Dear colleagues,

Our geoscience group runs field stations where there is no runway. We need a fixed-wing survey drone that we can assemble, mend and fit with our own instruments, 40 aircraft a year for us and our partner institutes. It should be a mid-priced machine: cost matters, but losing an instrument costs us more.

Take-off mass is 75 kg, with up to 25 kg of instruments traded against fuel. With 10 kg aboard and a full tank it should fly for six hours and reach 110 km/h. Span may be 7.5 m at most. Taken apart with hand tools, no piece may exceed 3.5 m. Plan for 3 g gusts with a factor of 1.5, for rain, and for sun that heats the skin by 35 K.

Instrument frames hang from four M6 bolts, 160 mm across by 230 mm along, with 70 mm left free above the frame. The largest is 240 x 270 x 110 mm and draws 40 W at 24 V. Our day and thermal camera (84 x 90 x 48 mm, 720 g) must look all round, and from the horizon to straight down.

Our catapult pushes at 6 g through two 12 mm cross pins, whose positions we can set. We also supply the parachute: 3 kg, 8 litres packed, 4 m/s sink at 75 kg, and up to 8 kN in the riser as it opens. Touchdown on rough ground must stay below 12 g at the instruments, and must spare camera and propeller. The wind must not drag the aircraft afterwards. If the flight computer fails, the aircraft must start its recovery by itself.

We assume the usual light-aircraft workshop and suppliers: machining, welding, sheet and tube work, castings, mouldings, printing, laminating, woodwork, textiles and electronics.

Kind regards,
Head of field instruments

---

**What 75 kg has to survive**

Four cases size the structure. A 3 g gust with the factor of 1.5 gives 75 x 9.81 x 4.5 = 3.3 kN of lift. The catapult pushes with 75 x 9.81 x 6 = 4.4 kN, or 2.2 kN on each of two hooks. The riser pulls 8 kN. Touchdown brings ½ x 75 x 4² = 600 J.

Six hours settles the power source. With an assumed lift-to-drag ratio of 12, drag is 61 N. At 28 m/s and 65 per cent propeller efficiency that takes 2.6 kW, so six hours need about 16 kWh. Batteries at 0.2 kWh/kg would weigh 80 kg, more than the aircraft. A petrol engine at 0.5 kg/kWh burns 1.3 kg/h, so a tank of about 15 litres (11 kg) lasts some eight hours.

**No tail behind the propeller**

The camera wants the nose, so the engine goes aft. A conventional tail would then need two booms round the propeller and about half a square metre of surface, all of it in the way of the parachute lines and the ground. I choose a tailless wing with a reflexed section.

It must be swept. The elevons' hinge then lies about 560 mm behind the laden balance point; on a straight wing of the same chord it would be under 300 mm. Span comes to 6.4 m and area to about 3 m².

**Skins that a field station can mend**

Each aircraft has 23 skins. Laminates would be lighter, but they mean 920 lay-ups a year. Thermoformed sheet suits this volume and price. The body is 1.6 mm PPSU, which bears petrol and oil. The wings stay dry and are 1.1 mm polycarbonate; elevons and winglets are 0.9 mm.

Thin sheet buckles, so foam webs divide the wing skin. At the deepest part the free strips are 34 mm wide and stay flat to 3.8 x (1.1/34)² = 0.40 per cent strain. Gust and sun together ask an estimated 0.33. Beside each elevon's cut-out, two short panels would be about 60 mm wide and buckle at 3.8 x (1.1/60)² = 0.13 per cent, so each has another foam web down its middle. That leaves strips of at most 28 mm, which stay flat to 0.59.

Most ribs and the frames, keels and floors are laser-cut plywood, 4 and 6 mm, with an 8 mm firewall. Tenons locate the main floors and frames. Curved fittings, hatches and bays are printed in PA12, because 40 sets do not repay injection moulds.

**Wings that slide off**

A 25 x 50 x 2.5 mm box joiner of 7075 slides 322 mm into a socket in the body. With lift spread evenly over the span, the factored moment at the socket's mouth is 1.78 kN m. The joiner's section modulus is 4,160 mm³, so it sees about 430 MPa against a yield near 500.

The 6061 socket is the tighter piece. Where its gussets end it carries about 1.6 kN m on 5,080 mm³, or 315 MPa against 276. The wings' own weight relieves this to an estimated 250 MPa, which leaves little in hand. That doesn't yet show the full factor: the relief must be worked out from weighed wings before release, and if it falls short the gussets must reach further out. Each airframe's sockets are therefore proof-loaded to 1.6 / 1.5 = 1.1 kN m, the moment of a 3 g gust without the factor, before it first flies.

One M6 bolt locks each wing. A screwed cover under its head stops it backing out, and seats only when the bolt is home. A 12 mm dowel sets the incidence, and a floating plug joins the leads.

**Elevons**

At 36 m/s, which leaves a margin above the 110 km/h, the air's pressure is 0.79 kPa. On 0.13 m² with a 0.11 m chord and a hinge coefficient of 0.5, that makes 5.7 N m. The servo gives 6 N m continuously and 12 at its peak. Arm and horn are both 40 mm, so at full travel the pushrod carries 12 / (0.04 x cos 25°) = 330 N at most, through rod ends rated at 2.4 kN. Travel is 25 degrees each way.

**Coming down on rough ground**

A crushable foam belly could stop the aircraft, but it would cover the instrument hatch and need replacing after each flight. It would also leave the camera ball and propeller close to the ground. A bag stows inside and holds the belly about 0.6 m up.

A 450 W fan fills its 1.2 m³ in an estimated eight seconds, which costs 32 m of height. Three spring-loaded vents in the front wall stop it bouncing. Each has 0.0217 m² under its lid and a 53 N spring, so it lifts at 2.4 kPa. At 35 mm of lift the three open 0.055 m², then shut again.

The bridle holds the aircraft by four 7075 eyes. If one pair took all 8 kN, each eye would carry 4.1 kN on 87 mm² of net section, or 47 MPa.

After touchdown a hook lets the riser go. Its 6 to 1 lever turns 2.5 kN into 417 N on the locking pin. With friction of 0.3 on both sides that takes 250 N to draw. A puller rated for just that would leave nothing for grit, so this one is rated at 500 N, enough for a friction of 0.6. It is geared low and takes 1 s over its stroke. The loaded pin is still to be drawn dirty.

Both bay doors have servos with a peak of 2 N m, whose 27 mm tongues give up to 74 N at the tip.

**Instruments and camera**

Two 20 mm box beams cross between the keels and carry M6 rivet nuts on the customer's pattern. At 10.5 g, 25 kg weighs 2.6 kN. With its centre at 110 mm, the rear beam takes 65 per cent. That bends it to about 138 MPa at the nut holes, against 276.

The camera sits in a sealed ball with direct-drive pan and tilt motors, rated 0.4 N m each. A slip ring makes pan endless; tilt runs from 20 degrees up to 110 down. Rubber lips close the running gaps, and their drag is estimated at 0.1 N m on the pan axis.

**Engine, fuel and power**

The bought 70 cc two-stroke gives 4.8 kW at 6,500 rpm, which is 7 N m on the shaft. A propeller of 406 mm pitch would advance 44 m/s at that speed, enough for 110 km/h with slip. Four through-bolted rubber mounts keep hold of the engine even if the rubber tears.

The rotationally moulded tank wraps round the parachute's tub, so fuel and canopy share the middle of the body.

The generator feeds a 24 V bus. With the engine stopped and the fan running the bus draws up to 27 A, which a 5 Ah battery gives for 11 minutes. A separate reserve battery can feed latches and release if the bus fails. If the fan hung on the main battery alone, the parachute could open over an empty bag. A second battery of 22.2 V and 1.3 Ah, strapped under the avionics tray, can therefore drive the fan too. It gives the fan's 20 A for 3.9 minutes, or 940 m of descent. A recovery controller starts the descent if the autopilot's heartbeat stops.

Power leads run along the tank's sides. Fuel line and pump lie behind it, on the right.

**Putting it together**

The spar box, keels, deck and frames are built on the bench with their electronics, then bonded into the lower shells. Shoulders, tail and back close the body. Wings and bag follow.

With the parachute, the fuel cap, the two rear bridle shackles and twelve screws removed and the door latch unplugged, the deck cover lifts off with the parachute tub and bares tank, pump and fan. To remove the wings, undo two shackle pins, two covers and two lock bolts.

**Check against the brief**

The model below does not yet have the lighter plywood and body sheet that 25 kg of instruments call for. They must go in before it is released for building.

- Span: met, 6.4 m of the 7.5 m allowed.
- Longest piece: met, a wing panel of about 3.2 m with joiner and winglet, against 3.5 m.
- Take-off mass and 25 kg of instruments: missed. The budget is 42 kg dry and 3 kg for the canopy, which would leave 30 kg for load and fuel. By rough densities the pieces come to about 48.5 kg, with the fan's own battery and the 500 N puller in it. That leaves 75 - 3 - 48.5 = 23.5 kg for both, from which leads, epoxy and paint still come off. The first aircraft must be weighed. For 25 kg with any fuel it must stay below 75 - 3 - 25 = 47 kg dry, so plywood and body sheet must lose 1.5 kg and the mass of leads, epoxy, paint and that fuel, at a cost in stiffness. Which sheets can be thinner and which plywood can be cut away has to be worked out against launch, riser and touchdown.
- Six hours and 110 km/h: to be tested. With 10 kg and a full tank, 75 - 48.5 - 3 - 10 - 11 = 2.5 kg is left for leads, epoxy and paint; whether they keep to it must be weighed.
- Gust: to be tested; the joiner holds by calculation, at 430 MPa against 500. The socket isn't shown to hold, as its little in hand rests on the estimated relief.
- Catapult: the hooks' jaws take the 12 mm pins; strength to be tested at 6 g.
- Parachute: the 8-litre pack fits its tub of just under 10 litres. The eyes hold 8 kN by calculation; the whole load path is to be tested.
- Instrument frame and 40 W: met; the bolt pattern matches, the largest frame passes a clear opening of about 260 x 310 mm, its height and the free space take 110 + 70 = 180 mm of the roughly 185 mm between nuts and hatch ribs, and the supply gives 2 A at 24 V, or 48 W.
- Camera view: missed astern. The belly hangs up to 92 mm below the camera's axis and hides the horizon there. At 28 m/s the nose also rides about 5 degrees up, so the view aft starts about 15 degrees down. To see under belly and propeller, 1,660 mm behind it, the turret would have to sit at least 92 + 43 + 1,660 x tan 5° = 280 mm lower, but its ball would hang 273 mm below the belly and touch the ground first whenever the bag is empty. Do you want that, or may the aircraft turn to look astern?
- Rain and sun: to be tested.
- Touchdown below 12 g, with camera and propeller spared: estimated at 7 to 10.5 g, to be tested on rough ground.
- Release in wind, and recovery without the flight computer: to be tested. The puller has twice the force that a clean pin needs.
- Cost: not costed; pieces and labour must be priced for 40 aircraft a year before release.

Some weak spots remain. The aircraft may not fly empty: it needs at least 5 kg on the front beam to balance, and a full load's centre should lie 35 mm behind the middle of its bolts. Each aircraft therefore comes with a 5 kg ballast plate and a loading chart, against which every load is weighed and centred before it flies. The plate is steel, 200 x 80 x 40 mm, and two M6 x 55 screws hold it under the front beam in the load's own nuts; plate and screws are still to be added to the model. At the full load's centre 10 kg balances as well as the plate, though only 3.5 kg of it hangs on the front beam. A load under about 8.6 kg there needs ballast in its own frame, as it takes the plate's nuts. The propeller has no brake, and a blade pointing down reaches 43 mm below the belly. The camera ball clears flat ground by only 7 mm without the bag. Both points stay open: the propeller needs a brake that parks one blade upright, and the belly needs skids that keep the ball off rough ground. The model has neither, and the mass sums above leave both out.

design.py (build123d, millimetres) builds the pieces and their assembly, and ends with product, the parts list, where each made piece names the folder of its shop programs. Its other words: bodies: what moves as one, the first standing still; joins: how the copies of a body hold; joints: a tree, each at 0 in the pose drawn; stops: copies that meet at the end of a range; loops: pins that close a linkage; springs: their two ends; cables: drawn only; order: each copy with the way it comes from, and how far; show: about six seconds of the product at work; bends: pressed aside as the other moves; yearly: how many are made in a year; spec: the ratings, loads, sizes and flows of such a product; drives: what moves each axis; tools: tool points with their payload; balances: it walks, flies, swims or balances. Part 1 of 6:

FILE: design.py
import math
from functools import cache

from build123d import *


# Airframe sizes are measured from the wing's chord plane: x along the right wing, y toward the nose, z up.
WING_Z = 800  # chord plane above the base of the bag
SEAM = 0.09  # half the bond line between an upper and a lower skin
BOND = 0.1  # bond line round ribs, frames and coamings
PLAY, MORTISE_PLAY = 0.2, 0.3  # between pieces that are put together by hand; tenons in the frames
LEAD_IN, BUSH_CHAMFER = 0.5, 0.3  # chamfers on shaft ends and on bushes
SKIRT = 20  # a forming tool runs on this far past the skin

APEX_Y, SWEEP = 330, 0.28  # leading edge on the centreline, and its run aft per mm of span
APEX_CHORD, TAPER = 592, 0.09
THICK, CAMBER = 0.125, 0.015  # shares of the chord
TAIL, TAIL_BEVEL = 0.8, 15  # half height of the trailing edge, and the angle at which each skin runs out on the parting
TOOL_DRAFT = 4
KINK_X, KINK_RUN = 920, 0.25  # inboard of here the trailing edge runs slightly aft toward the root
ROOT_X, TIP_X, ROOT_GAP = 620, 3060, 1  # the wing panel
WING_WALL, BODY_WALL, THIN_WALL = 1.1, 1.6, 0.9
# Root blend: x, chord added in front, chord added behind
BLEND = ((120, 520, 150), (170, 400, 100), (230, 275, 55), (300, 160, 25), (380, 72, 8), (480, 18, 1), (590, 0, 0), (620, 0, 0))
FAIRING = ((-640, 8, 0), (-500, 12, 0), (-300, 16, 0), (300, 16, 0), (500, 13, 0), (600, 8, 0), (660, 5, 2.5))  # root fillet: y, leg, how far it has sunk away

# Body: y, half width, height of the back
BODY = ((-700, 150, 250, 60), (-560, 168, 260, 116), (-400, 183, 267, 168), (-200, 190, 270, 190), (200, 190, 270, 190), (450, 184, 252, 160), (700, 165, 205, 84), (960, 125, 135, 52))
TAIL_Y, NOSE_Y = BODY[0][0], BODY[-1][0]
BACK_Z = 108  # the back sits on the shoulders along this water line
LAP_STRIP, LAP_BELOW, LAP_ABOVE = 1.6, 14, 16  # a strip inside each shoulder's edge carries the back
COVER_GAP, COVER_SCREWS_Y, NUT_PLATE = 0.5, (-375, 370, 6), (14, 1, 6, 5)  # between the rear and main frames the back is a screwed cover
DRAIN_D, DRAINS = 10, ((70, -52), (30, -452), (30, 418))  # at the lowest point of each bay, on both sides
BELLY_STRIPS, BELLY_STRIP_T = ((-559, -442), (346, 398), (408, 697)), 0.025  # the lower shells meet on these strips and on the coamings: from y, to y
COWL_Y, COWL_LAP, COWL_WALL, COWL_SCREWS_T = -600, 18, 1.6, (0.03, 0.97, 5)  # the cowl is a hood, screwed to a ring in the body's end
COWL_SCALLOP, COWL_SLOT, COWL_SLOTS, COWL_SLOT_PITCH = (55, 110, 180), (8, 50), 7, 20  # cut back 80 mm clear of the silencer: how far, to what height, running out at; slots that let the heat out
FULL = {1: 0.45, -1: 0.8}  # back and belly: 0 is an ellipse, 1 a rectangle
NOSE = ((0, 1), (50, 0.88), (100, 0.69), (140, 0.47), (165, 0.26), (176, 0.08))  # run and scale of the nose cone
NOSE_WALL, PITOT_D, PITOT_OUT, PITOT_IN, STATIC_X, STATIC_AT = 2, 8, 110, 25, 2.5, 100

PLY, THICK_PLY, FIREWALL_PLY, SHIELD = 4, 6, 8, 0.8
FIREWALL_Y, REAR_FRAME_Y, BAY_WALL_Y, MAIN_FRAME_Y, FRONT_FRAME_Y, NOSE_FRAME_Y = -565, -437, -30, 403, 702, 957
DECK_Z, DECK_HALF, TRAY_HALF, KEEL_X = 52, 172, 148, 163
DECK_TOP = DECK_Z + PLY / 2
TENON, TENON_X, TRAY_TENON_X, NOSE_TENON_X, KEEL_TENON_Z = 30, 110, 60, 95, 0
DECK_TENONS_Y = (-330, 0, 330)
KEEL_WINDOWS = ((-285, -46, 140, 136), (-120, -46, 140, 136), (270, -56, 190, 110))  # y, z, length, height
DOUBLER, DOUBLER_R = (100, 88), 20  # length and height of the doubler on each face of a keel, round the spar box
SPAR_SLOT_PLAY = 0.4  # from side to side: keel and doublers slide along the spar box, and leave room for the epoxy
DOUBLERS_X = (KEEL_X - THICK_PLY, KEEL_X + THICK_PLY)
LOOM_D, LOOM_MAIN = 34, (152, 82)  # cable ways through the main frame
FIREWALL_WAYS, FIREWALL_WAY_D = ((-105, 95), (105, 95), (0, 175), (0, -40)), 20
SQUEEZE, BEAD = 0.25, 0.8  # how far rubber plugs and necks stand into what they grip, and the bead that keeps them there

# Spars, joiner and ribs, sized for a 3 g gust at 75 kg and a 6 g launch, each with a factor of 1.5
SPAR_SHARE, SPAR_Z = 0.3, 8
SPAR_Y, SPAR_RUN = APEX_Y - SPAR_SHARE * APEX_CHORD, SWEEP - SPAR_SHARE * TAPER
SPAR_ANGLE = math.degrees(math.atan(SPAR_RUN))
SPAR_COS = math.cos(math.atan(SPAR_RUN))
SPAR_FROM, SPAR_TO, SPAR_SHEET, SPAR_BEND, SPAR_FLANGES = 655, 3135, 2, 6, (30, 18)
JOINER_W, JOINER_H, JOINER_WALL, JOINER_R, JOINER_FROM, JOINER_TO = 25, 50, 2.5, 3, 315, 1054
JOINER_BOLTS, CORE_BOSS, CORE_WEB, JOINER_NOSE, NOSE_TAPER = (685, 745, 981, 1041), 16, 2, 12, 4
SOCKET_W, SOCKET_H, SOCKET_WALL, SOCKET_R, SOCKET_X = 30, 55, 2.3, 3, 618  # joiner and socket are drawn tube, gauged in pairs to 0.2 to 0.5 of play
GUSSET, GUSSET_W, GUSSET_TO, GUSSET_WEB_X = 3, 44, 405, 125
GUSSET_BOLTS, LOCK_AT, WAVE_WASHER = (40, 80, 120, 215, 275), 345, 0.5
LOCK_HOLE, LOCK_COVER, LOCK_SCREWS, LOCK_PLAY = 15, (52, 24), 18, 0.5  # the cover's boss stands this far under the lock bolt's head
STUB_RIB_X, STUB_END_X, ROOT_RIB_X, TIP_RIB = 420, 615, 624, 5
RIB_X = (1030, 1400, 1770, 2050, 2330, 2550, 2810)
# Where the wing is deepest they leave panels 34 wide, which stay flat to 0.40 % of strain;
# 3 g x 1.5 and 35 K of sun ask 0.33 %. Each: behind the spar, from x, to x
WEB, WEB_FROM = 8, 665
WEBS = ((-84, 680, 2320), (48, WEB_FROM, 2320), (90, WEB_FROM, 2320), (132, WEB_FROM, 2190), (176, WEB_FROM, 1760), (226, WEB_FROM, 1820), (48, 2560, 3045),
        (279, WEB_FROM, 1760), (90, 2560, 2800), (-44, 680, 1028), (-44, 1048, 3035),
        (192, 1774, 1840), (262, 1774, 1830))  # the last two halve the panels beside the elevon's cut-out
BRIDGES, BRIDGE_CLEAR = (WEBS[1][0], WEBS[2][0]), 2  # plywood arches carry two of the webs on over the servo
NOSE_STRIP, NOSE_STRIP_DEEP, NOSE_STRIP_X = 1, 16, (640, 3040)  # both skins lap about 22 mm on a strip inside the leading edge
STUB_STRIPS_X, SEAM_STRIP, SEAM_STRIP_T, SIDE_STRIP = (178, 330, 604), 1.5, 0.1, (708, 950, 24)  # so do the stubs', the winglets' and the nose's; the last is from y, to y, height
LEAD_AFT, LEAD_HOLE, DOWEL_AFT, DOWEL_Z = 70, 14, 225, 3  # behind the spar: the servo lead and the incidence dowel
DOWEL_D, DOWEL_BORE, DOWEL_LONG, DOWEL_CHAMFER = 12, 12.3, 60, 1
SEAT_LONG, SEAT_W, SEAT_H, SEAT_FLANGE = 26, 26, 19, 3
PLUG_D, PLUG_FLAT, PLUG_SHELL, PLUG_TAIL, PLUG_LONG, PLUG_FLOAT = 15, 6.5, 15, 10, 28, 1  # the contacts float in their shells, and take no wing load

# A catapult hook on each keel, and two beams between the keels that carry the mission load
HOOK_Y, HOOK_Z, HOOK_PLATE, HOOK_FOOT, HOOK_BOLTS = 40, -110, 5, (130, 44), (52, 12)
HOOK_FIN, HOOK_DEEP, HOOK_JAW, HOOK_JAW_AT = (-25, 12, 45), 70, 13, (-9.5, -53)  # the fin's back, toe and root; the jaw takes the cradle's 12 mm pin
BEAMS_Y, BEAM, BEAM_WALL, BEAM_R, BEAM_HOLES = (30, 260), 20, 2, 2.5, 80
BEAM_Z = DECK_Z - (PLY + BEAM) / 2 - BOND  # they lie in notches of the keels, which the deck closes
RIVET_NUT_HOLE = 9  # the load is bolted up from below into M6 blind rivet nuts, which are drawn before they are set
RIVET_NUT_D = 6  # thread
RIVET_NUT_BODY = 8.9  # body diameter
RIVET_NUT_HEAD = 13  # head diameter
RIVET_NUT_HT = 1.5  # head thickness
RIVET_NUT_L = 15.5  # whole length before setting
RIVET_NUT_TL = 6.5  # threaded length, at the far end
RIVET_NUT_NECK = 7.2  # bore of the thin-walled neck
# The neutral point lies 150 mm behind the origin. The aircraft balances at 50 when fully laden, and at 100 with the least that it may fly with: 5 kg on the front beam
MISSION_Y, MISSION_Z = 110, -80  # the full load's centre; the bay takes 14 litres
MISSION_SOCKET = (137, -40)  # power and data for the load, in the main frame

# Elevon
ELEVON_X, ELEVON_LONG, ELEVON_CHORD, ELEVON_R, ELEVON_GAP = 1860, 1180, 110, 14.1, 3  # located at its middle, it grows 1 mm each way in the sun
ELEVON_TRIM, ELEVON_THROW = -5, 25  # degrees, trailing edge down
HINGE_RUN, HINGE_Z = SWEEP - TAPER, 1
HINGE_Y = APEX_Y - APEX_CHORD - HINGE_RUN * ELEVON_X + ELEVON_CHORD + 2
HINGE_ANGLE = math.degrees(math.atan(HINGE_RUN))
COVE_LIP, HORN_NOTCH, REAR_SPAR_AHEAD, REAR_SPAR_FROM, REAR_SPAR_TO = 10, 17, 21, -90, 1210
RELIEF_D, RELIEF_AFT = 8, 114  # the notch for the elevon ends in a hole at the trailing edge
HINGE_D, HINGE_WALL, HINGE_SEAT, HINGE_BORE, HINGE_OVER, HINGE_PLATE = 6, 0.5, 6.03, 6.3, 10, 4  # the three plates are reamed, and bonded in while strung on the rod
BUSH_D, BUSH_LONG, BUSH_AT = 8, 6, 4  # so are the elevon's four bushes; hinge and linkage leave it under 0.2 degrees of play
HINGE_NOSE, FUNNEL_D, NOSE_TUBE, NOSE_TUBE_WALL = 10, 22, 28, 0.8  # the rod's nose finds each bore by a funnel; the skins lap on the tube
HINGE_END, STOP_D, STOP_WALL, STOP_LONG = 1220.7, 8, 0.9, 33.5  # the rod ends in a stop under the winglet
CAP, HUB, SPIGOT, RIB_WALL = 4, 40, 12, 1.6  # the elevon's printed ribs
ELEVON_SKIN = ELEVON_LONG / 2 - CAP - HUB / 2
HORN, HORN_CHEEK, ARM_PLATE, PUSHROD, BALL_W, BALL_SHIM, LINK_HOLE = 40, 4, 8, 92, 6, 0.5, 3.1  # equal arm and horn: ratio 1
ARM_HUB, FORK_DEEP, FORK_R, FORK_LONG, PINCH_AT = 9, 5.5, 2.1, 15, 11  # the arm's hub is a fork, which an M4 screw draws shut on the output's flats
ROD_END_LONG, ROD_END_EYE, ROD_END_W, ROD_END_BALL, ROD_LONG = 21, 12, 4.5, 7.94, 66  # M3 female rod ends
# Sealed servos: case length, thickness, height; output from the case's end, and its length
WING_SERVO, LATCH_SERVO = (60, 26, 55, 15, 11.5), (42, 20, 38, 11, 6.5)
OUTPUT_D, OUTPUT_FLATS, OUTPUT_ROOT, OUTPUT_WASHER = 9, 6, 4, 0.8
SERVO_BAY, SERVO_BAY_AT = (112, 76), (561, 77)  # along and ahead of the hinge

# Winglet, tip skid and aerial blister
ELBOW_STRAIGHT, ELBOW_R, ELBOW_ANGLE, ELBOW_WALL, PLUG_WALL = 39, 50, 81.5, 2, 3
ELBOW = ((0, 0), (30, 20), (70, 80), (110, 135))  # path from the wing tip, and the leading edge's run aft
BLADE_LONG, BLADE_ROOT, BLADE_TIP, BLADE_SWEEP, BLADE_THICK, BLADE_CAP, BLADE_LAP = 295, 310, 222, 1.0, 0.085, 10, 22
TIP_PINS, TIP_SCREWS, TIP_Z, TIP_PIN_D, TIP_PIN_BORE, TIP_PIN_LONG = (0.15, 0.74), (0.42, 0.52), 2, 5, 5.3, 20  # shares of the tip chord
TIP_PIN_SLOT = 7  # the front pin locates the winglet; the rear one sets its incidence, in a slot this long along the chord
TIP_BUSH_D, TIP_BUSH_FLANGE, TIP_NUT_HOLE = 9, (13, 1.5), 6.4  # each screw is drawn tight on a steel bush, not on the nylon
SKID_X, SKID_CHORD, SKID = (2935, 3058), (0.02, 0.58), 3
BLISTER_AT, BLISTER_LONG, BLISTER_WIDE, BLISTER_DEEP, BLISTER_WALL = (-1235, -270), 300, 170, 62, 2
AERIAL_D, AERIAL_HIGH, AERIAL_STUD, AERIAL_TILT, AERIAL_SEAT = 44, 14, 8, 42, 62
# Each of the bag's straps is shackled under a leading edge and sewn to the bag's base. Stowed, it lies under tear tape along wing and belly: 1030 of its 1110 free mm
STRAP_EYE, STRAP_W, STRAP = (110, -34), 50, 2  # the eye ahead of the spar, and its height
STRAP_BOW, STRAP_ANGLE, STRAP_LANDS = ((1035, 170, -66), (990, 285, -108), (915, 360, -180), (805, 405, -264)), 37, 420  # its slack; the angle round the bag and the height at which it meets the wall
ANCHOR_CLEAT, ANCHOR_BOLTS = 42, (-11, 11)

# Hatches and bays: rear edge, front edge, width
FAN_HATCH, AVIONICS_HATCH = (-400, -185, 150), (425, 670, 200)
MISSION_HATCH, TURRET_HATCH = (-12, 330, 290), (718, 932, 216)
HATCH_RIB = 17  # at touchdown the bag presses on the mission hatch with up to 7.5 kPa
MISSION_HOLE = 4  # for its M3 screws: wide, as hatch and coaming are long prints that shrink each by itself
CHUTE_BAY, BAG_BAY = (-50, 260, 224), (-380, -80, 250)  # 10 litres for a canopy of 50 m2 with riser and release; 13 litres for the bag's 3 litres of cloth
CHUTE_FLOOR_Z, BAG_BAY_TOP_Z, BRIDLE_NOTCH, STRAP_NOTCH, STRAP_NOTCH_Y = 90, 47, 40, 56, -130
HOODS, HOOD_PITCH, HOOD_SLOT, HOOD_HIGH, HOOD_SILL = 5, 36, (104, 18), 15, 3.5  # the fan's intake opens aft, under hoods that shed rain
SEAL_AT, SEAL_DEEP, SEAL_PROUD = (1.5, 4.5), 1.6, 0.6  # foam in a groove under the avionics hatch
CORNER, LANDING, HATCH_GAP, COAMING, COVER, DOOR, BAY_WALL = 14, 12, 1, 3, 1.6, 2, 2
DOOR_AXIS, KNUCKLE_R, KNUCKLE_HALF, DOOR_PIN_D, DOOR_PIN_LONG = (6, 10.5), 5, 26, 4, 80
HINGE_BLOCK = (84, 28)
TONGUE, TONGUE_PLATE, TONGUE_DEEP, KEEPER, KEEPER_PLAY, KEEPER_RAMP, SERVO_PAD = 27, 3, 12, 4, 0.5, (5, 1.5), 2
LATCH_PLATE, LATCH_WINDOW, LATCH_PLATE_SCREWS = (98, 58, 2), (68, 51), (42, 17)  # the lower latch comes out into its bay on this plate

# Engine and propeller
THRUST_Z, BUFFER_PITCH, BUFFER_D, BUFFER_HIGH, ENGINE_PLATE, ENGINE_BOLTS = 70, 140, 25, 20, 5, 56
BUFFER_SPIGOT, BUFFER_SLEEVE, REBOUND, SNUBBER = 14, 9, 10, 2  # each mount is bolted through, with rubber on both faces of the plate
MOUNT_BUSH_D, MOUNT_FLANGE = 14, (28, 2)  # its bolt goes in from the engine's side, into a tapped bush through the firewall: steel bears on steel
ENGINE_Y = FIREWALL_Y - FIREWALL_PLY / 2 - SHIELD - BUFFER_HIGH - ENGINE_PLATE
CYLINDER_AT, CRANK_NOSE, FLANGE_AT, INTAKE_LEAN, INTAKE_PAD, PORT_Z, PORT_X = 155, 212, 227, 35, 46, -85, 50
PROP_D, PROP_PITCH, PROP_BLADES, PROP_ANGLE, PROP_HUB, PROP_HUB_D = 610, 406, 3, 112, 28, 56
PROP_PILOT, PROP_CIRCLE, PROP_BOLTS, PROP_WASHER = 10, 29, 6, 4  # the engine maker's pattern: 6 x M5 on 29
PROP_CHORDS = ((20, 30, 22), (60, 44, 13), (110, 52, 8), (170, 50, 6), (230, 41, 4.5), (280, 28, 3), (305, 14, 2))  # radius, chord, thickness

# Tank, battery and electronics
TANK_Y, TANK, TANK_R, TANK_TOP_R, TANK_WALL, TANK_BANDS, BAND_W, BAND_DEEP = 100, (292, 590, 154), 15, 50, 2.5, (-210, 190), 30, 4  # 15 litres
WELL_GAP, WELL_DRAFT, WELL_R = 4, 2, 8  # the parachute's tub hangs in a well of the tank, which also stills the fuel
SENDER_AT, SENDER_D = (-60, -158), 16
FILLER_Y, FILLER_D, FILLER_BORE, FILLER_Z, FILLER_FOOT, OUTLET = 350, 44, 36, 272, 6, (105, 30)
CUP_D, CUP_HIGH, CUP_FLANGE, CUP_CORD, CUP_GLAND, CUP_GROOVE, CUP_SEAT = 58, 11, 86, 5, 4, 6.5, 4  # the neck stands out of the back through a sealed collar, which sheds rain and spilt fuel
FILLER_LEAD, FILLER_LEAD_ANGLE, FILLER_LEAD_R = 5, 15, 1  # the neck's tapered, rounded end leads the collar's O-ring on (ISO 3601-2)
CAP_HIGH, CAP_FLUTES, CAP_FLUTE_D = 14, 8, 10
TANK_CHOCK, CHOCK_X, CHOCK_PAD, FRONT_PAD_X = (36, 80, 34), 76, (18, 5), 116  # width, foot, height; with their pads they take the full tank's 1.1 kN at launch
BATTERY_CHOCK, CHOCK_WALL, CHOCK_PEG = (44, 24, 18), 3, 8
BELT_W, BELT = 25, 1.2
BATTERY, BATTERY_AT = (50, 150, 50), (-105, 520)
RESERVE, RESERVE_AT = (32, 60, 22), (106, 448)  # for the parachute alone
FAN_BATTERY, FAN_BATTERY_AT, TRAY_WAY = (50, 80, 40), (0, 446.5), (-34, 571)  # for the fan alone: it hangs under the avionics tray, close to the main frame, and its lead comes up through the tray
BOARD, BOARD_INSET, STANDOFF = 1.6, 4, 10
POWER_BOARD, POWER_AT, PILOT_BOARD, PILOT_AT = (140, 120), (0, 500), (90, 70), (0, 620)
# Where each lead plugs in, on its board
POWER_PLUGS = {"generator": (-48, -53), "left wing": (-26, -53), "right wing": (-10, -53), "engine": (9, -53), "mission": (28, -53), "turret": (44, -53), "fan": (-62, -36), "battery": (-62, 38), "fan battery": (-34, 44),
               "stop": (64, -30), "radio": (64, -8), "reserve": (64, 14), "parachute latch": (64, 36), "airbag latch": (50, 53), "release": (34, 53), "fan signal": (19, 53), "autopilot": (-12, 53)}
PILOT_PLUGS = {"link": (4, -29), "radio": (39, -14), "receiver": (39, 14), "air data": (-39, 14)}
LINK_NETS = ("GND", "+5V", "LEFT", "RIGHT", "RECOVERY", "STATUS", "MISSION", "THROTTLE", "ENGINE", "TURRET")  # the lead between the boards
# Boxed units: size, then place
RADIO, RADIO_AT = (56, 100, 22), (110, 545)
RECEIVER, RECEIVER_AT = (44, 44, 14), (110, 655)
AIR_DATA, AIR_DATA_AT = (30, 44, 16), (-105, 660)
IGNITION, IGNITION_AT = (60, 80, 28), (75, -378)
FAN_DRIVER, FAN_DRIVER_AT = (32, 64, 14), (-115, -250)
RECTIFIER, RECTIFIER_AT = (60, 70, 28), (-100, -352)
PUMP, PUMP_AT = (32, 64, 32), (120, -280)
GIMBAL_DRIVER, GIMBAL_DRIVER_AT = (44, 44, 12), (0, 57)
UNIT_INSET, UNIT_EAR, PANEL_HOLE = 7, 10, 12.2

# Camera turret: a sealed ball, with a lip over each running gap
TURRET_Y, TURRET_Z, TURRET_HOLE, FLOOR_HOLE = 825, -100, 184, 170  # the ball stays 7 mm clear of the ground when the aircraft lies on its belly
BALL_R, BALL_HALF, BALL_FACE, BALL_WALL, BALL_SIDE, BALL_SCREWS = 85, 55, 68, 2, 4, 56
WINDOW_D, WINDOW, WINDOW_X = 40, 2, 24
CAMERA, CAMERA_BACK, CAMERA_SCREWS = (84, 90, 48), 42, 35
YOKE_R, YOKE_GAP, YOKE_TOP, YOKE_LID, YOKE_SKIRT, YOKE_SCREWS = 88, 1.5, 95, 3, 45, (25, 82)
BALL_FLANGE, GASKET, GASKET_AT, GASKET_GROOVE = (7, 3), 2, (2, 5), 1.4  # sponge in a groove between the halves
LIP, LIP_PRESS, PAN_LIP, TILT_LIP, TILT_RIDGE, CHEEK_HOLE = 1, 0.3, (152, 188), (77, 106), (80, 83), 92  # EPDM rings: bore and outside; the tilt lips run on a ridge of the ball
PAN_SEAT, PAN_RELIEF = 172, 0.5  # the pan lip is bonded inside this circle; outside it the drum's lid steps down and leaves the lip free to flex
DRIER, DRIER_AT = (16, 30), (-30, 38)
MOTOR_D, MOTOR_LONG, MOTOR_ROTOR, MOTOR_BORE, ROTOR_CIRCLE, STATOR_CIRCLE = 60, 22, 8, 12, 30, 40
BEARING_BORE, BEARING_D, BEARING_W, SEAT_BOND = 15, 24, 5, 0.15  # 6802; it and the windows are bonded into printed seats
DAMPER_AT, DAMPER, DAMPER_STUD, TURRET_PLATE, SLIP_RING_D = (80, 72), 15, 10, 3, 12
TURRET_FLOOR_Z = TURRET_Z + YOKE_TOP + MOTOR_LONG + TURRET_PLATE + DAMPER + PLY / 2  # the turret hangs under this floor, and comes out downward

# Landing bag, from its base: height, half width, reach forward, reach aft, fullness
BAG = ((0, 435, 350, 420, 0.9), (50, 545, 495, 535, 0.85), (165, 690, 545, 600, 0.8), (350, 750, 595, 675, 0.8), (590, 780, 640, 735, 0.83))
BAG_BAND, BAG_SEAM, BAG_WAIST, CLOTH = BAG[2][0], 545, BAG[-1][0], 0.4
SEW_LAP, SEW_TUCK = 15, 0.5
# Three relief valves, clamped in sleeves of the front wall. They lift at 2.4 kPa, above what the fan can give, open to 0.055 m2 and shut again:
VENT_Y, VENT_Z, VENTS_X = 655, 450, (200, 0, -200)
VENT_SPIGOT, VENT_WALL, VENT_RIM, VENT_LIP, VENT_SPOKES, VENT_SPOKE = 24, 2, 3, 5, 6, (2.5, 16)
VENT_LID_D, VENT_CONE, VENT_STEM, VENT_PLAY, VENT_LIFT = 176, 16, 12, 0.5, 35
VENT_SEAL, VENT_SEAL_BORE, VENT_SQUEEZE = 3, 158, 0.9
SPRING_WIRE, SPRING_D, SPRING_COILS, SPRING_FREE, SPRING_FITTED = 2, 30, 7, 111, 61  # 53 N as fitted, 90 N at full lift
TIE_W, TIE_FOOT, TIE_SUNK = 50, 25, 0.3  # a tape on each side of the door hangs the recess from the crown, with 370 N of the fan's pressure
CREASE_D = 12  # a corded seam runs up each corner of the recess
# The recess: step, height, half width, reach forward, reach aft
RECESS = ((0, 2 * CLOTH, *(size - SEW_LAP for size in BAG[0][1:4]), BAG[0][4]), (1, 20, 335, 295, 305, 0.9), (2, 52, 245, 245, 200, 0.92), (3, 130, 205, 215, 150, 0.92), (4, 270, 190, 200, 135, 0.9), (5, 390, 160, 170, 110, 0.8), (6, 440, 70, 90, 30, 0.5))
# The crown: step, share of the way in to the neck, share of the shoulder's height, share of the neck's
CROWN = ((0, 0, 0, 0), (1, 0.012, 0.35, 0), (2, 0.045, 0.68, 0), (3, 0.11, 0.92, 0), (4, 0.2, 1, 0), (5, 0.33, 1, 0), (6, 0.48, 1, 0), (7, 0.65, 1, 0), (8, 0.82, 1, 0), (9, 0.93, 1, 0.01), (10, 0.985, 1, 0.1), (11, 1, 1, 0.3), (12, 1, 1, 0.62), (13, 1, 1, 1))
TROUGH, SHOULDER, SHOULDER_X = ((-900, 647), (-650, 647), (-380, 566), (280, 566), (620, 647), (900, 647)), 740, (200, 420)  # y and height under the belly; height beside it
LOBES = ((800, 360, 280, 170, 110), (540, -600, 380, 140, 102))  # x, y, spread in x and y, height
EAR = (130, 25, 17)  # under each front lobe the wall swells out: how far, at what angle round the bag, and its spread
NECK_Y, NECK_D, NECK_TOP, ROOF = -255, 170, 846, (140, 120, 45)
COLLAR_D, COLLAR_PLATE, COLLAR_LONG, FAN_D, FAN_BOLTS, FAN_LONG, FLAP, FLAP_SCREWS = 196, 3, 55, 90, 90, 75, 1, 30
GRILLE_BAR, GRILLE_PITCH, GRILLE_BARS = 2, 12, 6  # the flap lies on these when the bag is pressed

# Bridle and canopy release
RELEASE_Z, FRONT_FORK, REAR_FORK, TAPE_W, TAPE, SLEEVE, SLEEVE_SHARE = 1250, (60, 1008), (-170, 815), 15, 2, (25, 4), 0.72
FRONT_EYE_X, FRONT_EYE, REAR_EYE = 250, (382, 78), (-410, 208)  # y and z
EYE_D, EYE_PLATE, EYE_W, FITTING_W, FITTING_HOLES = 6.5, 5, 24, 50, ((-416, 32), (-398, 4), (-416, -24))
CLEAT, CLEAT_WALL, CLEAT_LONG, CLEAT_GAUGE, CLEAT_BOLTS, CLEAT_Z = 30, 3, 60, 19, (-20, 0, 20), (10, 88)
SHACKLE_D, SHACKLE_JAW, SHACKLE_EAR, SHACKLE_LEG, LOOP_W = 6, 15, (13, 7), 16, 12
SPACER_D, SPACER_BORE, SPACER_LONG = 10, 6.2, 4.8  # two on a shackle's pin keep it square on its plate
# The release, from the middle of the ring's wire: the ring lifts the hook 8 mm from its pivot, and the pin holds its tail 48 mm from it. 250 N draw the pin under 2.5 kN.
PIVOT, PIVOT_D, PIVOT_BORE, LEVER, HOOK_HUB, HOOK_TAIL, HOOK_BILL, HOOK_SWING = (-8, -7.5), 6, 6.1, 48, 16, 10, (4.5, 2.85, 11.5), 40
RELEASE_HOOK, RELEASE_CHEEK, RELEASE_BODY, RELEASE_SLOT, RELEASE_EYES, RELEASE_BOLTS = 5, 4, 6, 6, (11, -78), ((-22, -18), (-22, -58))
RELEASE_PIN, RELEASE_STROKE, RELEASE_BORE, PULLER, PULLER_BOLTS = 5, 12, 5.1, (24, 46, 26), 9

# Standard fasteners: thread: pitch, clearance hole, cap head, button head and its height, key, nut across flats, nut and lock nut heights
METRIC = {3: (0.5, 3.4, 5.5, 5.7, 1.65, 2.5, 5.5, 2.4, 4), 4: (0.7, 4.5, 7, 7.6, 2.2, 3, 7, 3.2, 5), 5: (0.8, 5.5, 8.5, 9.5, 2.75, 4, 8, 4.7, 6.2), 6: (1, 6.6, 10, 10.5, 3.3, 5, 10, 5.2, 7)}
CLEAR = {d: row[1] for d, row in METRIC.items()}
INSERT_LONG = {3: 5, 4: 6}
LOCK_NUT, TIP_NUT, CLINCH_DEEP = (11, 4), (8.7, 2), 0.9  # clinch nuts M6 and M5: body across and high; depth of the shank

UP = (Align.CENTER, Align.CENTER, Align.MIN)
DOWN = (Align.CENTER, Align.CENTER, Align.MAX)
X, Y, Z = Vector(1, 0, 0), Vector(0, 1, 0), Vector(0, 0, 1)


# ---------------------------------------------------------------- lofting lines

@cache
def fair(rows, s):
    """The rows' values at s, on smooth curves that never overshoot them and run on straight past the ends."""
    k = min(max(sum(row[0] <= s for row in rows) - 1, 0), len(rows) - 2)
    step = rows[k + 1][0] - rows[k][0]
    t = min(max((s - rows[k][0]) / step, 0), 1)
    past = s - rows[k][0] - t * step
    values = []
    for i in range(1, len(rows[0])):
        rates = [(b[i] - a[i]) / (b[0] - a[0]) for a, b in zip(rows, rows[1:])]
        slopes = [rates[0], *(2 * p * q / (p + q) if p * q > 0 else 0 for p, q in zip(rates, rates[1:])), rates[-1]]
        a, b, p, q = rows[k][i], rows[k + 1][i], slopes[k], slopes[k + 1]
        values.append((1 + 2 * t) * (1 - t) ** 2 * a + t * (1 - t) ** 2 * step * p + t * t * (3 - 2 * t) * b + t * t * (t - 1) * step * q + past * (p if past < 0 else q))
    return values


def spread(start, end, count):
    return [start + (end - start) * k / (count - 1) for k in range(count)]


def squircle(angle, full):
    """A point of the unit outline between a circle (full 0) and a square (full 1)."""
    r = math.sqrt(2 / (1 + math.sqrt(1 - full * math.sin(2 * angle) ** 2)))
    return r * math.cos(angle), r * math.sin(angle)


def aerofoil(side, t, chord, thick, camber):
    """Height of the upper (side 1) or lower (side -1) surface at t squared of the chord: NACA thickness on a reflexed mean line."""
    u = t * t
    half = 5 * thick * (0.2969 * t - 0.126 * u - 0.3516 * u**2 + 0.2843 * u**3 - 0.1036 * u**4)
    return chord * (side * half + camber * u * (1 - u) * (0.8 - u) / 0.105) + side * (SEAM + TAIL * u)


def wing(side, x, t):
    """The inner face of the right wing's skin."""
    lead, trail = fair(BLEND, min(x, ROOT_X))
    chord = APEX_CHORD - TAPER * x + lead
    stretch = (trail + KINK_RUN * max(KINK_X - x, 0)) * (max(t * t - 0.35, 0) / 0.65) ** 2
    return Vector(x, APEX_Y - SWEEP * x + lead - chord * t * t - stretch, aerofoil(side, t, chord, THICK, CAMBER))


def blade(side, x, t):
    """The inner face of the winglet's skin, x along its span."""
    chord = BLADE_ROOT + (BLADE_TIP - BLADE_ROOT) * x / BLADE_LONG
    return Vector(x, -BLADE_SWEEP * x - chord * t * t, aerofoil(side, t, chord, BLADE_THICK, 0))


def hull(side, y, t):
    """The inner face of the body's shell; t runs from its left side to its right."""
    half, back, belly = fair(BODY, y)
    across, high = squircle(math.pi * (1 - t), FULL[side])
    return Vector(half * across, y, side * (SEAM + high * (back if side > 0 else belly)))


def wing_share(x, y):
    low, high = 0, 1
    for _ in range(24):
        t = (low + high) / 2
        low, high = (t, high) if wing(1, x, t).Y > y else (low, t)
    return t


def wing_height(side, x, y):
    return wing(side, abs(x), wing_share(abs(x), y)).Z


def hull_height(side, x, y):
    half, back, belly = fair(BODY, y)
    across = min(abs(x) / half, 1) ** 2
    return side * (SEAM + (back if side > 0 else belly) * math.sqrt((1 - across) / (1 - FULL[side] * across)))


def stub_height(side, x, y):
    tail = wing(side, x, 1)
    return wing_height(side, x, y) if y > tail.Y else tail.Z - side * (tail.Y - y) * math.tan(math.radians(TAIL_BEVEL))


@cache
def root_corner(side, y, rise):
    """The point of the body's side at y that lies this far beyond the stub's skin."""
    low, high = BLEND[0][0], fair(BODY, y)[0]
    for _ in range(30):
        x = (low + high) / 2
        low, high = (x, high) if side * (hull_height(side, x, y) - stub_height(side, x, y)) > rise else (low, x)
    return Vector(x, y, stub_height(side, x, y) + side * rise)


def fairing(side, y, t):
    """The inner face of the fillet between body and stub; it dips into both at its ends."""
    leg, sunk = fair(FAIRING, y)
    corner, up = root_corner(side, y, 0), root_corner(side, y, leg)
    out = Vector(corner.X + leg, y, stub_height(side, corner.X + leg, y))
    t = 1.4 * t - 0.2
    return up * (1 - t) + out * t + (corner * 2 - up - out) * (0.6 * t * (1 - t)) - Vector(sunk, 0, side * sunk)


def outward(surface, side, s, t):
    return (surface(side, s, t + 1e-4) - surface(side, s, t - 1e-4)).cross(surface(side, s + 0.01, t) - surface(side, s - 0.01, t)).normalized() * side


def line_of(surface, side, s, out=0, start=0, end=1, count=25):
    """Points of the section at s, standing out from the surface by that much."""
    across = Y if surface in (hull, fairing) else X
    points = []
    for t in spread(start, end, count):
        normal = outward(surface, side, s, t) if out else Z
        flat = normal - across * normal.dot(across)
        point = surface(side, s, t) + flat * (out / flat.dot(flat))
        points.append(Vector(point.X, point.Y, side * SEAM) if (t == 0 and surface is not fairing) or (t == 1 and surface is hull) else point)
    return points


def curve(points):
    return Edge.make_spline(points, parameters=list(range(len(points))))


def lines(*points):
    return [Edge.make_line(a, b) for a, b in zip(points, points[1:])]


def run_out(tail, side, level):
    """Where the bevel behind a trailing edge comes down to a level."""
    return Vector(tail.X, tail.Y - (side * tail.Z - level) / math.tan(math.radians(TAIL_BEVEL)), side * level)


def outer_edges(surface, side, s, wall):
    """The outer face of a skin at s, with its two ends on the parting."""
    points = line_of(surface, side, s, wall)
    if surface is hull:
        return [curve(points)], points[0], points[-1]
    foot = run_out(surface(side, s, 1), side, SEAM) - Y * (wall / math.sin(math.radians(TAIL_BEVEL)))
    return [curve(points), *lines(points[-1], foot)], points[0], foot


def outer_section(surface, side, s, wall):
    edges, first, last = outer_edges(surface, side, s, wall)
    return Wire([*edges, *lines(last, first)])


def skin_section(surface, side, s, wall):
    edges, first, last = outer_edges(surface, side, s, wall)
    inner = line_of(surface, side, s)
    return Wire([*edges, *lines(last, run_out(inner[-1], side, SEAM), inner[-1]), curve(inner), *lines(inner[0], first)])


def room_section(surface, side, s):
    """What a skin encloses at s, with a skirt below the parting: the forming tool's section."""
    points = line_of(surface, side, s)
    flare = SKIRT * math.tan(math.radians(TOOL_DRAFT))
    first, last = (Vector(p.X, p.Y, -side * SKIRT) + (X * math.copysign(flare, p.X) if surface is hull else Y * flare) for p in (points[0], points[-1]))
    if surface is not hull:
        last = run_out(points[-1], side, -SKIRT)
    return Wire([curve(points), *lines(points[-1], last, first, points[0])])


def layer(surface, side, stations, start, end, low, high):
    """A patch of a surface, between two distances from it."""
    sections = []
    for s in stations:
        inner, outer = (line_of(surface, side, s, out, start, end, 21) for out in (low, high))
        sections.append(Wire([curve(outer), *lines(outer[-1], inner[-1]), curve(inner), *lines(inner[0], outer[0])]))
    return Solid.make_loft(sections, ruled=len(sections) == 2)


def foil_section(plane, chord, thick, camber, out, end=1.0):
    """A whole aerofoil across the plane's x, its leading edge at the origin."""
    def surface(side, x, t):
        return Vector(x, -chord * t * t, aerofoil(side, t, chord, thick, camber))

    upper, lower = (line_of(surface, side, 0, out, 0, end, 17) for side in (1, -1))
    upper[0] = lower[0] = Vector(0, out, 0)
    upper, lower = ([plane.from_local_coords(p) for p in points] for points in (upper, lower))
    return Wire([curve(upper), *lines(upper[-1], lower[-1]), curve(lower[::-1])])


def between_skins(plane, start, end, thick, count=16):
    """The outline of an upright plate that fills the wing from start to end along the plane's x."""
    edges = []
    for side in (1, -1):
        points = []
        for k in spread(0, 1, count):
            s = start + (end - start) * k**1.7
            faces = [plane.from_local_coords((s, 0, w)) for w in (-thick / 2, thick / 2)]
            points.append(Vector(s, side * (min(side * wing_height(side, p.X, p.Y) for p in faces) - BOND) - plane.origin.Z))
        edges.append(points)
    upper, lower = edges
    return Face(Wire([Edge.make_spline(upper), *lines(upper[-1], lower[-1]), Edge.make_spline(lower), *lines(lower[0], upper[0])]))


def water_line(y, z, out=0):
    """The point of the body's right side at that height, standing out from the shell's inner face."""
    half, back, _ = fair(BODY, y)
    high = ((z - SEAM) / back) ** 2
    x = half * math.sqrt((1 - high) / (1 - FULL[1] * high))
    return Vector(x + out / way_of(on_hull(1, x, y, 0)).X, y, z)


def hull_outline(y, thick, gap=BOND):
    """The outline of a frame at y, cut to its narrower face."""
    halves = [[Vector(p.X, p.Z) for p in line_of(hull, side, y + math.copysign(thick / 2, y), -gap)] for side in (1, -1)]
    for points in halves:
        points[0], points[-1] = Vector(halves[0][0].X, 0), Vector(halves[0][-1].X, 0)
    return Face(Wire([curve(points) for points in halves]))


def rounded(width, length, radius, place=Location()):
    with BuildSketch() as outline:
        with Locations(place):
            RectangleRounded(width, length, radius)
    return outline.sketch


def prism(outline, depth=400):
    return Solid.extrude(outline.face().moved(Pos(0, 0, -depth)), Z * 2 * depth)


def plate(outline, thick):
    """A flat piece, centred on its middle plane."""
    with BuildPart() as piece:
        extrude(outline, amount=thick / 2, both=True)
    return piece.part


def mirrored(right):
    with BuildPart() as piece:
        add(mirror(right, about=Plane.YZ, mode=Mode.PRIVATE))
    return piece.part


# ---------------------------------------------------------------- places

def at(point, way=Z):
    return Plane(Vector(point), z_dir=Vector(way)).location


def way_of(place, axis=Z):
    return (place * Pos(axis)).position - place.position


def opposite(place, flip):
    """The left-hand place of a piece that is symmetric along its own axis `flip`."""
    def across(v):
        return Vector(-v.X, v.Y, v.Z)

    return Plane(across(place.position), across(way_of(place, X)) * (-1 if flip is X else 1), across(way_of(place)) * (-1 if flip is Z else 1)).location


def both(places, flip=X):
    """Right-hand places, then their left-hand twins."""
    places = [places] if isinstance(places, Location) else list(places)
    return places + [opposite(place, flip) for place in places]


def corners(x, y):
    return [(i * x, j * y) for i, j in ((1, 1), (-1, 1), (-1, -1), (1, -1))]


def pair(x, z):
    return [(x, z), (-x, z)]


def circle_of(d, count, start=0):
    return [(d / 2 * math.cos(a), d / 2 * math.sin(a)) for a in (math.radians(start + 360 * k / count) for k in range(count))]


def spar_y(x, aft=0):
    return SPAR_Y - SPAR_RUN * x - aft / SPAR_COS


def on_wing(side, x, y, out):
    t = wing_share(x, y)
    normal = outward(wing, side, x, t)
    return at(wing(side, x, t) + normal * out, normal)


def on_hull(side, x, y, out):
    point = Vector(x, y, hull_height(side, x, y))
    normal = Vector(hull_height(side, x - 0.5, y) - hull_height(side, x + 0.5, y), hull_height(side, x, y - 0.5) - hull_height(side, x, y + 0.5), 1).normalized() * side
    return at(point + normal * out, normal)


HERE, AIR = Location(), Pos(0, 0, WING_Z)
SPAR = Pos(0, SPAR_Y, SPAR_Z) * Rot(0, 0, -SPAR_ANGLE)  # x along the right spar
HINGE = Pos(ELEVON_X, HINGE_Y, HINGE_Z) * Rot(0, 0, -HINGE_ANGLE)  # x along the right elevon's hinge
ANCHOR_AT = JOINER_BOLTS[-1] + CLEAT_GAUGE + EYE_PLATE / 2
ANCHOR = SPAR * Pos(ANCHOR_AT, 0, -SPAR_Z)  # the strap's anchor is the wing's first nose rib
ELEVON = HINGE * Rot(ELEVON_TRIM, 0, 0)
ENGINE = Pos(0, ENGINE_Y, THRUST_Z)
TURRET = Pos(0, TURRET_Y, TURRET_Z)
ALONG_X = Plane.YZ.location  # a piece's z along x
ALONG_Y = Plane.XZ.location  # a piece's z along -y


# ---------------------------------------------------------------- body shells

def stub_stations(past):
    return spread(BLEND[0][0], ROOT_X - ROOT_GAP + past, 18)


@cache
def body_solid(side, wall=0):
    """The upper or lower half of body and wing stubs: its outside, or with no wall the room in it."""
    past = 0 if wall else SKIRT

    def section(surface, s):
        return outer_section(surface, side, s, wall) if wall else room_section(surface, side, s)

    stub = Solid.make_loft([section(wing, x) for x in stub_stations(past)])
    fillets = []
    for y in spread(FAIRING[0][0], FAIRING[-1][0], 40):
        points = line_of(fairing, side, y, wall, count=7)
        fillets.append(Wire([curve(points), *lines(points[-1], Vector(points[0].X - 4, y, points[-1].Z - side * 4), points[0])]))
    fillet_solid = Solid.make_loft(fillets)
    body = Solid.make_loft([section(hull, y) for y in spread(TAIL_Y - past, NOSE_Y + past, 56)]).fuse(stub, stub.mirror(Plane.YZ))
    return body.fuse(fillet_solid, fillet_solid.mirror(Plane.YZ))


def opening(bay, grow=0):
    rear, front, width = bay
    return rounded(width + 2 * grow, front - rear + 2 * grow, max(CORNER + grow, 4), Pos(0, (rear + front) / 2))


def bay_ends(side, bay):
    """A bay's latched edge, its hinged edge, and the way from one to the other. The upper door is hinged aft, so that the airstream helps it open."""
    return (bay[1], bay[0], -1) if side > 0 else (bay[0], bay[1], 1)


def hinge_notch(side, bay):
    return rounded(HINGE_BLOCK[0] + 6, 2 * HINGE_BLOCK[1] + 4, 5, Pos(0, bay_ends(side, bay)[1]))


HOOK_X = KEEL_X + (THICK_PLY + HOOK_PLATE) / 2
REAR_EYE_X = KEEL_X - (THICK_PLY + EYE_PLATE) / 2
COVER_SCREWS = both(on_hull(1, water_line(y, BACK_Z + LAP_ABOVE / 2).X, y, 0) for y in spread(*COVER_SCREWS_Y))
LOCK_XY = (LOCK_AT * SPAR_COS, spar_y(LOCK_AT * SPAR_COS))
LOCK_SKIN = on_wing(-1, *LOCK_XY, 0)
LOCK_PLATES = [LOCK_SKIN * Pos(way * LOCK_SCREWS, 0, 0) for way in (1, -1)]
COWL_SCREWS = [at(hull(1, COWL_Y - COWL_LAP / 2, t), outward(hull, 1, COWL_Y - COWL_LAP / 2, t)) for t in spread(*COWL_SCREWS_T)]


def lug_slots(spots, rear, front):
    """Slots that run fore and aft round lugs of plate."""
    with BuildSketch() as slots:
        with Locations(*[(x, (rear + front) / 2) for x in spots]):
            SlotOverall(front - rear, EYE_PLATE + 4, rotation=90)
    return slots.sketch


def shoulder_openings():
    return lug_slots([FRONT_EYE_X], FRONT_EYE[0] - 36, MAIN_FRAME_Y + 14)  # the release's lead comes out at its front end


def back_openings():
    return opening(AVIONICS_HATCH)


def cover_openings():
    with BuildSketch() as openings:
        add([opening(FAN_HATCH), opening(CHUTE_BAY), hinge_notch(1, CHUTE_BAY)])
        with Locations((0, FILLER_Y)):
            Circle(CUP_D / 2)
        add(lug_slots([REAR_EYE_X, -REAR_EYE_X], REAR_EYE[0] - 20, REAR_EYE[0] + 25))
    return openings.sketch


def lower_openings():
    """Those of the right lower shell."""
    with BuildSketch() as openings:
        add([opening(BAG_BAY), hinge_notch(-1, BAG_BAY), opening(MISSION_HATCH), opening(TURRET_HATCH)])
        with Locations(LOCK_XY):
            Circle(LOCK_HOLE / 2)
        add(lug_slots([HOOK_X], HOOK_Y + HOOK_FIN[0] - 5, HOOK_Y + HOOK_FIN[-1] + 5))
        with Locations(*DRAINS):
            Circle(DRAIN_D / 2)
    return openings.sketch


@cache
def body_skin(side):
    return body_solid(side, BODY_WALL) - body_solid(side)


def body_shell(side, openings, *trims):
    """What lies in front of the cowl and on the near side of each trimming plane."""
    with BuildPart() as shell:
        add(body_skin(side))
        for plane in (Plane((0, COWL_Y, 0), z_dir=Y), Plane((0, 0, side * SEAM), z_dir=Z * side), *trims):
            split(bisect_by=plane)
        if openings:
            extrude(openings, amount=400, both=True, mode=Mode.SUBTRACT)
    return shell.part


def make_back_shell():
    return body_shell(1, back_openings(), Plane.XY.offset(BACK_Z + SEAM), Plane((0, MAIN_FRAME_Y, 0), z_dir=Y))


def make_tail_shell():
    return body_shell(1, None, Plane.XY.offset(BACK_Z + SEAM), Plane((0, REAR_FRAME_Y, 0), z_dir=-Y))


def make_deck_cover():
    """Lifts off with the parachute's tub, and bares tank, pump, fan and engine electrics. Its edges are bedded in a sealant that peels"""
    with BuildPart() as cover:
        add(body_shell(1, cover_openings(), Plane.XY.offset(BACK_Z + SEAM), Plane((0, REAR_FRAME_Y + COVER_GAP, 0), z_dir=Y), Plane((0, MAIN_FRAME_Y - COVER_GAP, 0), z_dir=-Y)))
        with Locations(*COVER_SCREWS):
            Cylinder(CLEAR[3] / 2, 10, mode=Mode.SUBTRACT)
    return cover.part


LAP_FROM, LAP_TO, LAP_IN = FIREWALL_Y + FIREWALL_PLY, NOSE_FRAME_Y - THICK_PLY, -BOND - LAP_STRIP

def make_right_lap_strip():
    sections = []
    for y in spread(LAP_FROM, LAP_TO, 40):
        outer, inner = ([water_line(y, z, out) for z in spread(BACK_Z - LAP_BELOW, BACK_Z + LAP_ABOVE, 5)] for out in (-BOND, LAP_IN))
        sections.append(Wire([curve(outer), *lines(outer[-1], inner[-1]), curve(inner), *lines(inner[0], outer[0])]))
    with BuildPart() as strip:
        add(Solid.make_loft(sections))
        with Locations(*COVER_SCREWS):
            Cylinder(CLEAR[3] / 2, 10, mode=Mode.SUBTRACT)
    return strip.part


def make_left_lap_strip():
    return mirrored(make_right_lap_strip())


def lap_notches(y, thick):
    """The lap strips come down into these notches of a frame."""
    inner = [(water_line(y + math.copysign(thick / 2, y), z, LAP_IN - BOND).X, z) for z in spread(BACK_Z - LAP_BELOW - PLAY, BACK_Z + LAP_ABOVE + PLAY, 5)]
    with BuildSketch() as notches:
        Polygon(*inner, (inner[-1][0], 2 * BACK_Z), (2 * KEEL_X, 2 * BACK_Z), (2 * KEEL_X, inner[0][1]), align=None)
        mirror(about=Plane.YZ)
    return notches.sketch


def make_nut_plate():
    flange, thick, boss, high = NUT_PLATE
    with BuildPart() as piece:
        Cylinder(flange / 2, thick, align=DOWN)
        Cylinder(boss / 2, high, align=DOWN)
        Cylinder(1.5, high, align=DOWN, mode=Mode.SUBTRACT)  # M3
    return piece.part


def make_right_shoulder():
    return body_shell(1, shoulder_openings(), Plane((0, 0, BACK_Z - SEAM), z_dir=-Z), Plane.YZ)


def make_left_shoulder():
    return mirrored(make_right_shoulder())


def make_right_lower_shell():
    with BuildPart() as shell:
        add(body_shell(-1, lower_openings(), Plane.YZ.offset(SEAM)))
        with Locations(*LOCK_PLATES):
            Cylinder(CLEAR[3] / 2, 10, mode=Mode.SUBTRACT)
    return shell.part


def make_left_lower_shell():
    return mirrored(make_right_lower_shell())


def make_lock_cover():
    """Shuts the way to a wing's lock bolt. Its boss keeps the bolt from backing out, and it seats only when the bolt is home"""
    head = SPAR_Z + SOCKET_BOTTOM - WAVE_WASHER - 6
    with BuildPart() as cover:
        with BuildSketch():
            SlotOverall(*LOCK_COVER)
            with Locations(*pair(LOCK_SCREWS, 0)):
                Circle(CLEAR[3] / 2, mode=Mode.SUBTRACT)
        extrude(amount=COVER)
        Cylinder(LOCK_HOLE / 2 - 1, round(head - LOCK_PLAY - LOCK_SKIN.position.Z + BODY_WALL, 1), align=DOWN)
    return cover.part


def belly_strip(rear, front):
    with BuildPart() as strip:
        add(layer(hull, -1, spread(rear, front, 10), 0.5 - BELLY_STRIP_T, 0.5 + BELLY_STRIP_T, -BOND - SEAM_STRIP, -BOND))
    return strip.part


def make_rear_belly_strip():
    return belly_strip(*BELLY_STRIPS[0])


def make_middle_belly_strip():
    return belly_strip(*BELLY_STRIPS[1])


def make_front_belly_strip():
    return belly_strip(*BELLY_STRIPS[2])


def hull_loft(start, end, out):
    sections = []
    for y in spread(start, end, 4):
        halves = [line_of(hull, side, y, out) for side in (1, -1)]
        for points in halves:
            points[0], points[-1] = (Vector(p.X, y, 0) for p in (halves[0][0], halves[0][-1]))
        sections.append(Wire([curve(points) for points in halves]))
    return Solid.make_loft(sections)


def make_cowl_ring():
    """Bonded into the body's end; the cowl is screwed to the half that stands out."""
    with BuildPart() as sleeve:
        add(hull_loft(COWL_Y - COWL_LAP, COWL_Y + COWL_LAP, -1.5 * BOND))
        add(hull_loft(COWL_Y - COWL_LAP - 1, COWL_Y + COWL_LAP + 1, -1.5 * BOND - COWL_WALL), mode=Mode.SUBTRACT)
        with Locations(*[screw * Pos(0, 0, -3 * BOND) for screw in COWL_SCREWS]):
            Cylinder(4.5, 8, align=DOWN)
            Cylinder(2, 20, mode=Mode.SUBTRACT)
    return sleeve.part


def make_engine_cowl():
    """Open below and behind: cylinder and silencer stand free in the airstream."""
    joint, (back, high, run_out_z) = COWL_Y - PLAY, COWL_SCALLOP
    with BuildPart() as cowl:
        add(hull_loft(TAIL_Y, joint, BODY_WALL))
        add(hull_loft(TAIL_Y - 1, joint + 1, -0.6), mode=Mode.SUBTRACT)
        add(hull_loft(COWL_Y - COWL_LAP - 1, joint + 1, 0), mode=Mode.SUBTRACT)
        split(bisect_by=Plane.XY.offset(1))
        with BuildSketch(Plane.YZ) as scallop:
            Polygon((TAIL_Y - 5, 0), (TAIL_Y + back, 0), (TAIL_Y + back, high), (TAIL_Y - 5, run_out_z + 5), align=None)
            fillet(scallop.vertices().group_by(Axis.X)[-1].sort_by(Axis.Y)[-1], 40)
        extrude(amount=200, mode=Mode.SUBTRACT)
        with BuildSketch(Plane.XY.offset(run_out_z)):
            with Locations((0, (TAIL_Y + COWL_Y - COWL_LAP) / 2)):
                with GridLocations(COWL_SLOT_PITCH, 0, COWL_SLOTS, 1):
                    SlotOverall(*COWL_SLOT[::-1], rotation=90)
        extrude(amount=100, mode=Mode.SUBTRACT)
        with Locations(*COWL_SCREWS):
            Cylinder(CLEAR[3] / 2, 10, mode=Mode.SUBTRACT)
    return cowl.part


NOSE_AXIS_Z = 38


def nose_loft(out, start, end):
    sections = []
    for k in spread(0, 1, 12):
        run = start + (end - start) * math.sin(k * math.pi / 2.3) / math.sin(math.pi / 2.3)
        size = fair(NOSE, run)[0]
        halves = []
        for side in (1, -1):
            points = [Vector(p.X, 0, p.Z - NOSE_AXIS_Z) for p in line_of(hull, side, NOSE_Y, BODY_WALL)]
            points[0], points[-1] = Vector(points[0].X, 0, -NOSE_AXIS_Z), Vector(points[-1].X, 0, -NOSE_AXIS_Z)
            halves.append(curve([p * size + p.normalized() * out * (2 - size) + Y * run for p in points]))
        sections.append(Wire(halves))
    return Solid.make_loft(sections)


NOSE_HOLE = 130


def make_nose_cone():
    with BuildPart() as cone:
        add(nose_loft(0, 0, NOSE[-1][0]))
        add(nose_loft(-NOSE_WALL, NOSE_WALL, NOSE[-2][0]), mode=Mode.SUBTRACT)
        with Locations(at((0, NOSE[-1][0] - PITOT_IN, 0), Y)):
            Cylinder(PITOT_D / 2 + 3, PITOT_IN - 8, align=UP)  # sleeve for the pitot tube
        with Locations(ALONG_Y):
            Cylinder(NOSE_HOLE / 2 - BOND, THICK_PLY, align=UP)  # pilot in the nose frame
            Cylinder(NOSE_HOLE / 2 - NOSE_WALL, 40, mode=Mode.SUBTRACT)
            Cylinder(PITOT_D / 2 + BOND, 500, mode=Mode.SUBTRACT)
    return cone.part


# ---------------------------------------------------------------- wing skins, winglets and what hangs under the wing

SERVO_BAY_PLACE = HINGE * Pos(*SERVO_BAY_AT, -HINGE_Z)
RELIEFS = [HINGE * Pos(along, -RELIEF_AFT, -HINGE_Z) for along in (0, ELEVON_LONG)]
COAX_AT = (-BLISTER_AT[0], spar_y(-BLISTER_AT[0], LEAD_AFT))


def servo_opening(grow=0):
    return rounded(SERVO_BAY[0] + 2 * grow, SERVO_BAY[1] + 2 * grow, max(8 + grow, 4), SERVO_BAY_PLACE)


def wing_openings(side, coax=False):
    with BuildSketch() as openings:
        add(rounded(ELEVON_LONG + 2 * ELEVON_GAP, 160, 3, HINGE * Pos(ELEVON_LONG / 2, COVE_LIP - 80, -HINGE_Z)))
        if side < 0:
            add([servo_opening(), rounded(2 * HORN_CHEEK + BALL_W + 4, 30, 3, HINGE * Pos(ELEVON_LONG / 2, HORN_NOTCH - 15, -HINGE_Z)), rounded(EYE_PLATE + 3, EYE_W + 14, 3, ANCHOR * Pos(0, STRAP_EYE[0] - 3, 0))])
        if coax:
            with Locations(COAX_AT):
                Circle(LEAD_HOLE / 2)
    return openings.sketch


def wing_skin(side, coax=False):
    with BuildPart() as skin:
        add(Solid.make_loft([skin_section(wing, side, x, WING_WALL) for x in (ROOT_X, KINK_X, TIP_X)], ruled=True))
        extrude(wing_openings(side, coax), amount=100, both=True, mode=Mode.SUBTRACT)
        with Locations(*RELIEFS):
            Cylinder(RELIEF_D / 2, 20, mode=Mode.SUBTRACT)
    return skin.part


def make_right_upper_skin():
    return wing_skin(1)


def make_right_lower_skin():
    return wing_skin(-1)


def make_left_upper_skin():
    return mirrored(wing_skin(1))


def make_left_lower_skin():
    return mirrored(wing_skin(-1, coax=True))


ELBOW_X, ELBOW_LONG = TIP_X + PLAY, ELBOW[-1][0]
TIP_LEAD, TIP_CHORD = APEX_Y - SWEEP * TIP_X, APEX_CHORD - TAPER * TIP_X
TIP_PIN_AT, TIP_SCREW_AT = ([(TIP_LEAD - share * TIP_CHORD, TIP_Z) for share in shares] for shares in (TIP_PINS, TIP_SCREWS))
ELBOW_FACE = 7  # thickness of the wall that lies on the tip rib
ELBOW_OWN = Rot(0, 52, 0) * Rot(0, 0, 90) * Pos(-ELBOW_X, -TIP_LEAD, 0)  # it lies across the printer's room


def elbow_plane(s):
    bend = math.radians(ELBOW_ANGLE) * max(s - ELBOW_STRAIGHT, 0) / (ELBOW_LONG - ELBOW_STRAIGHT)
    origin = (ELBOW_X + min(s, ELBOW_STRAIGHT) + ELBOW_R * math.sin(bend), TIP_LEAD - fair(ELBOW, s)[0], ELBOW_R * (1 - math.cos(bend)))
    return Plane(origin, (math.cos(bend), 0, math.sin(bend)), (-math.sin(bend), 0, math.cos(bend)))


def elbow_loft(out, start, end, tail):
    sections = []
    for s in spread(start, end, 11):
        k = s / ELBOW_LONG
        sections.append(foil_section(elbow_plane(s), TIP_CHORD + (BLADE_ROOT - TIP_CHORD) * k, THICK + (BLADE_THICK - THICK) * k, CAMBER * (1 - k), out, tail))
    return Solid.make_loft(sections)


BLADE = elbow_plane(ELBOW_LONG).location * Pos(PLAY, 0, 0)


def blade_plug(start, end, wall=0):
    """A stretch of the room inside the winglet's skins, or of the hollow that leaves a plug with this wall."""
    sections = []
    for x in (start, end):
        lead, chord = blade(1, x, 0).Y, blade(1, x, 0).Y - blade(1, x, 1).Y
        short = chord - 14 * wall
        sections.append(foil_section(Plane((x, lead - 2.5 * wall, 0)), short, (chord * BLADE_THICK - 2 * wall) / short, 0, -BOND, 0.92))
    return Solid.make_loft(sections, ruled=True)
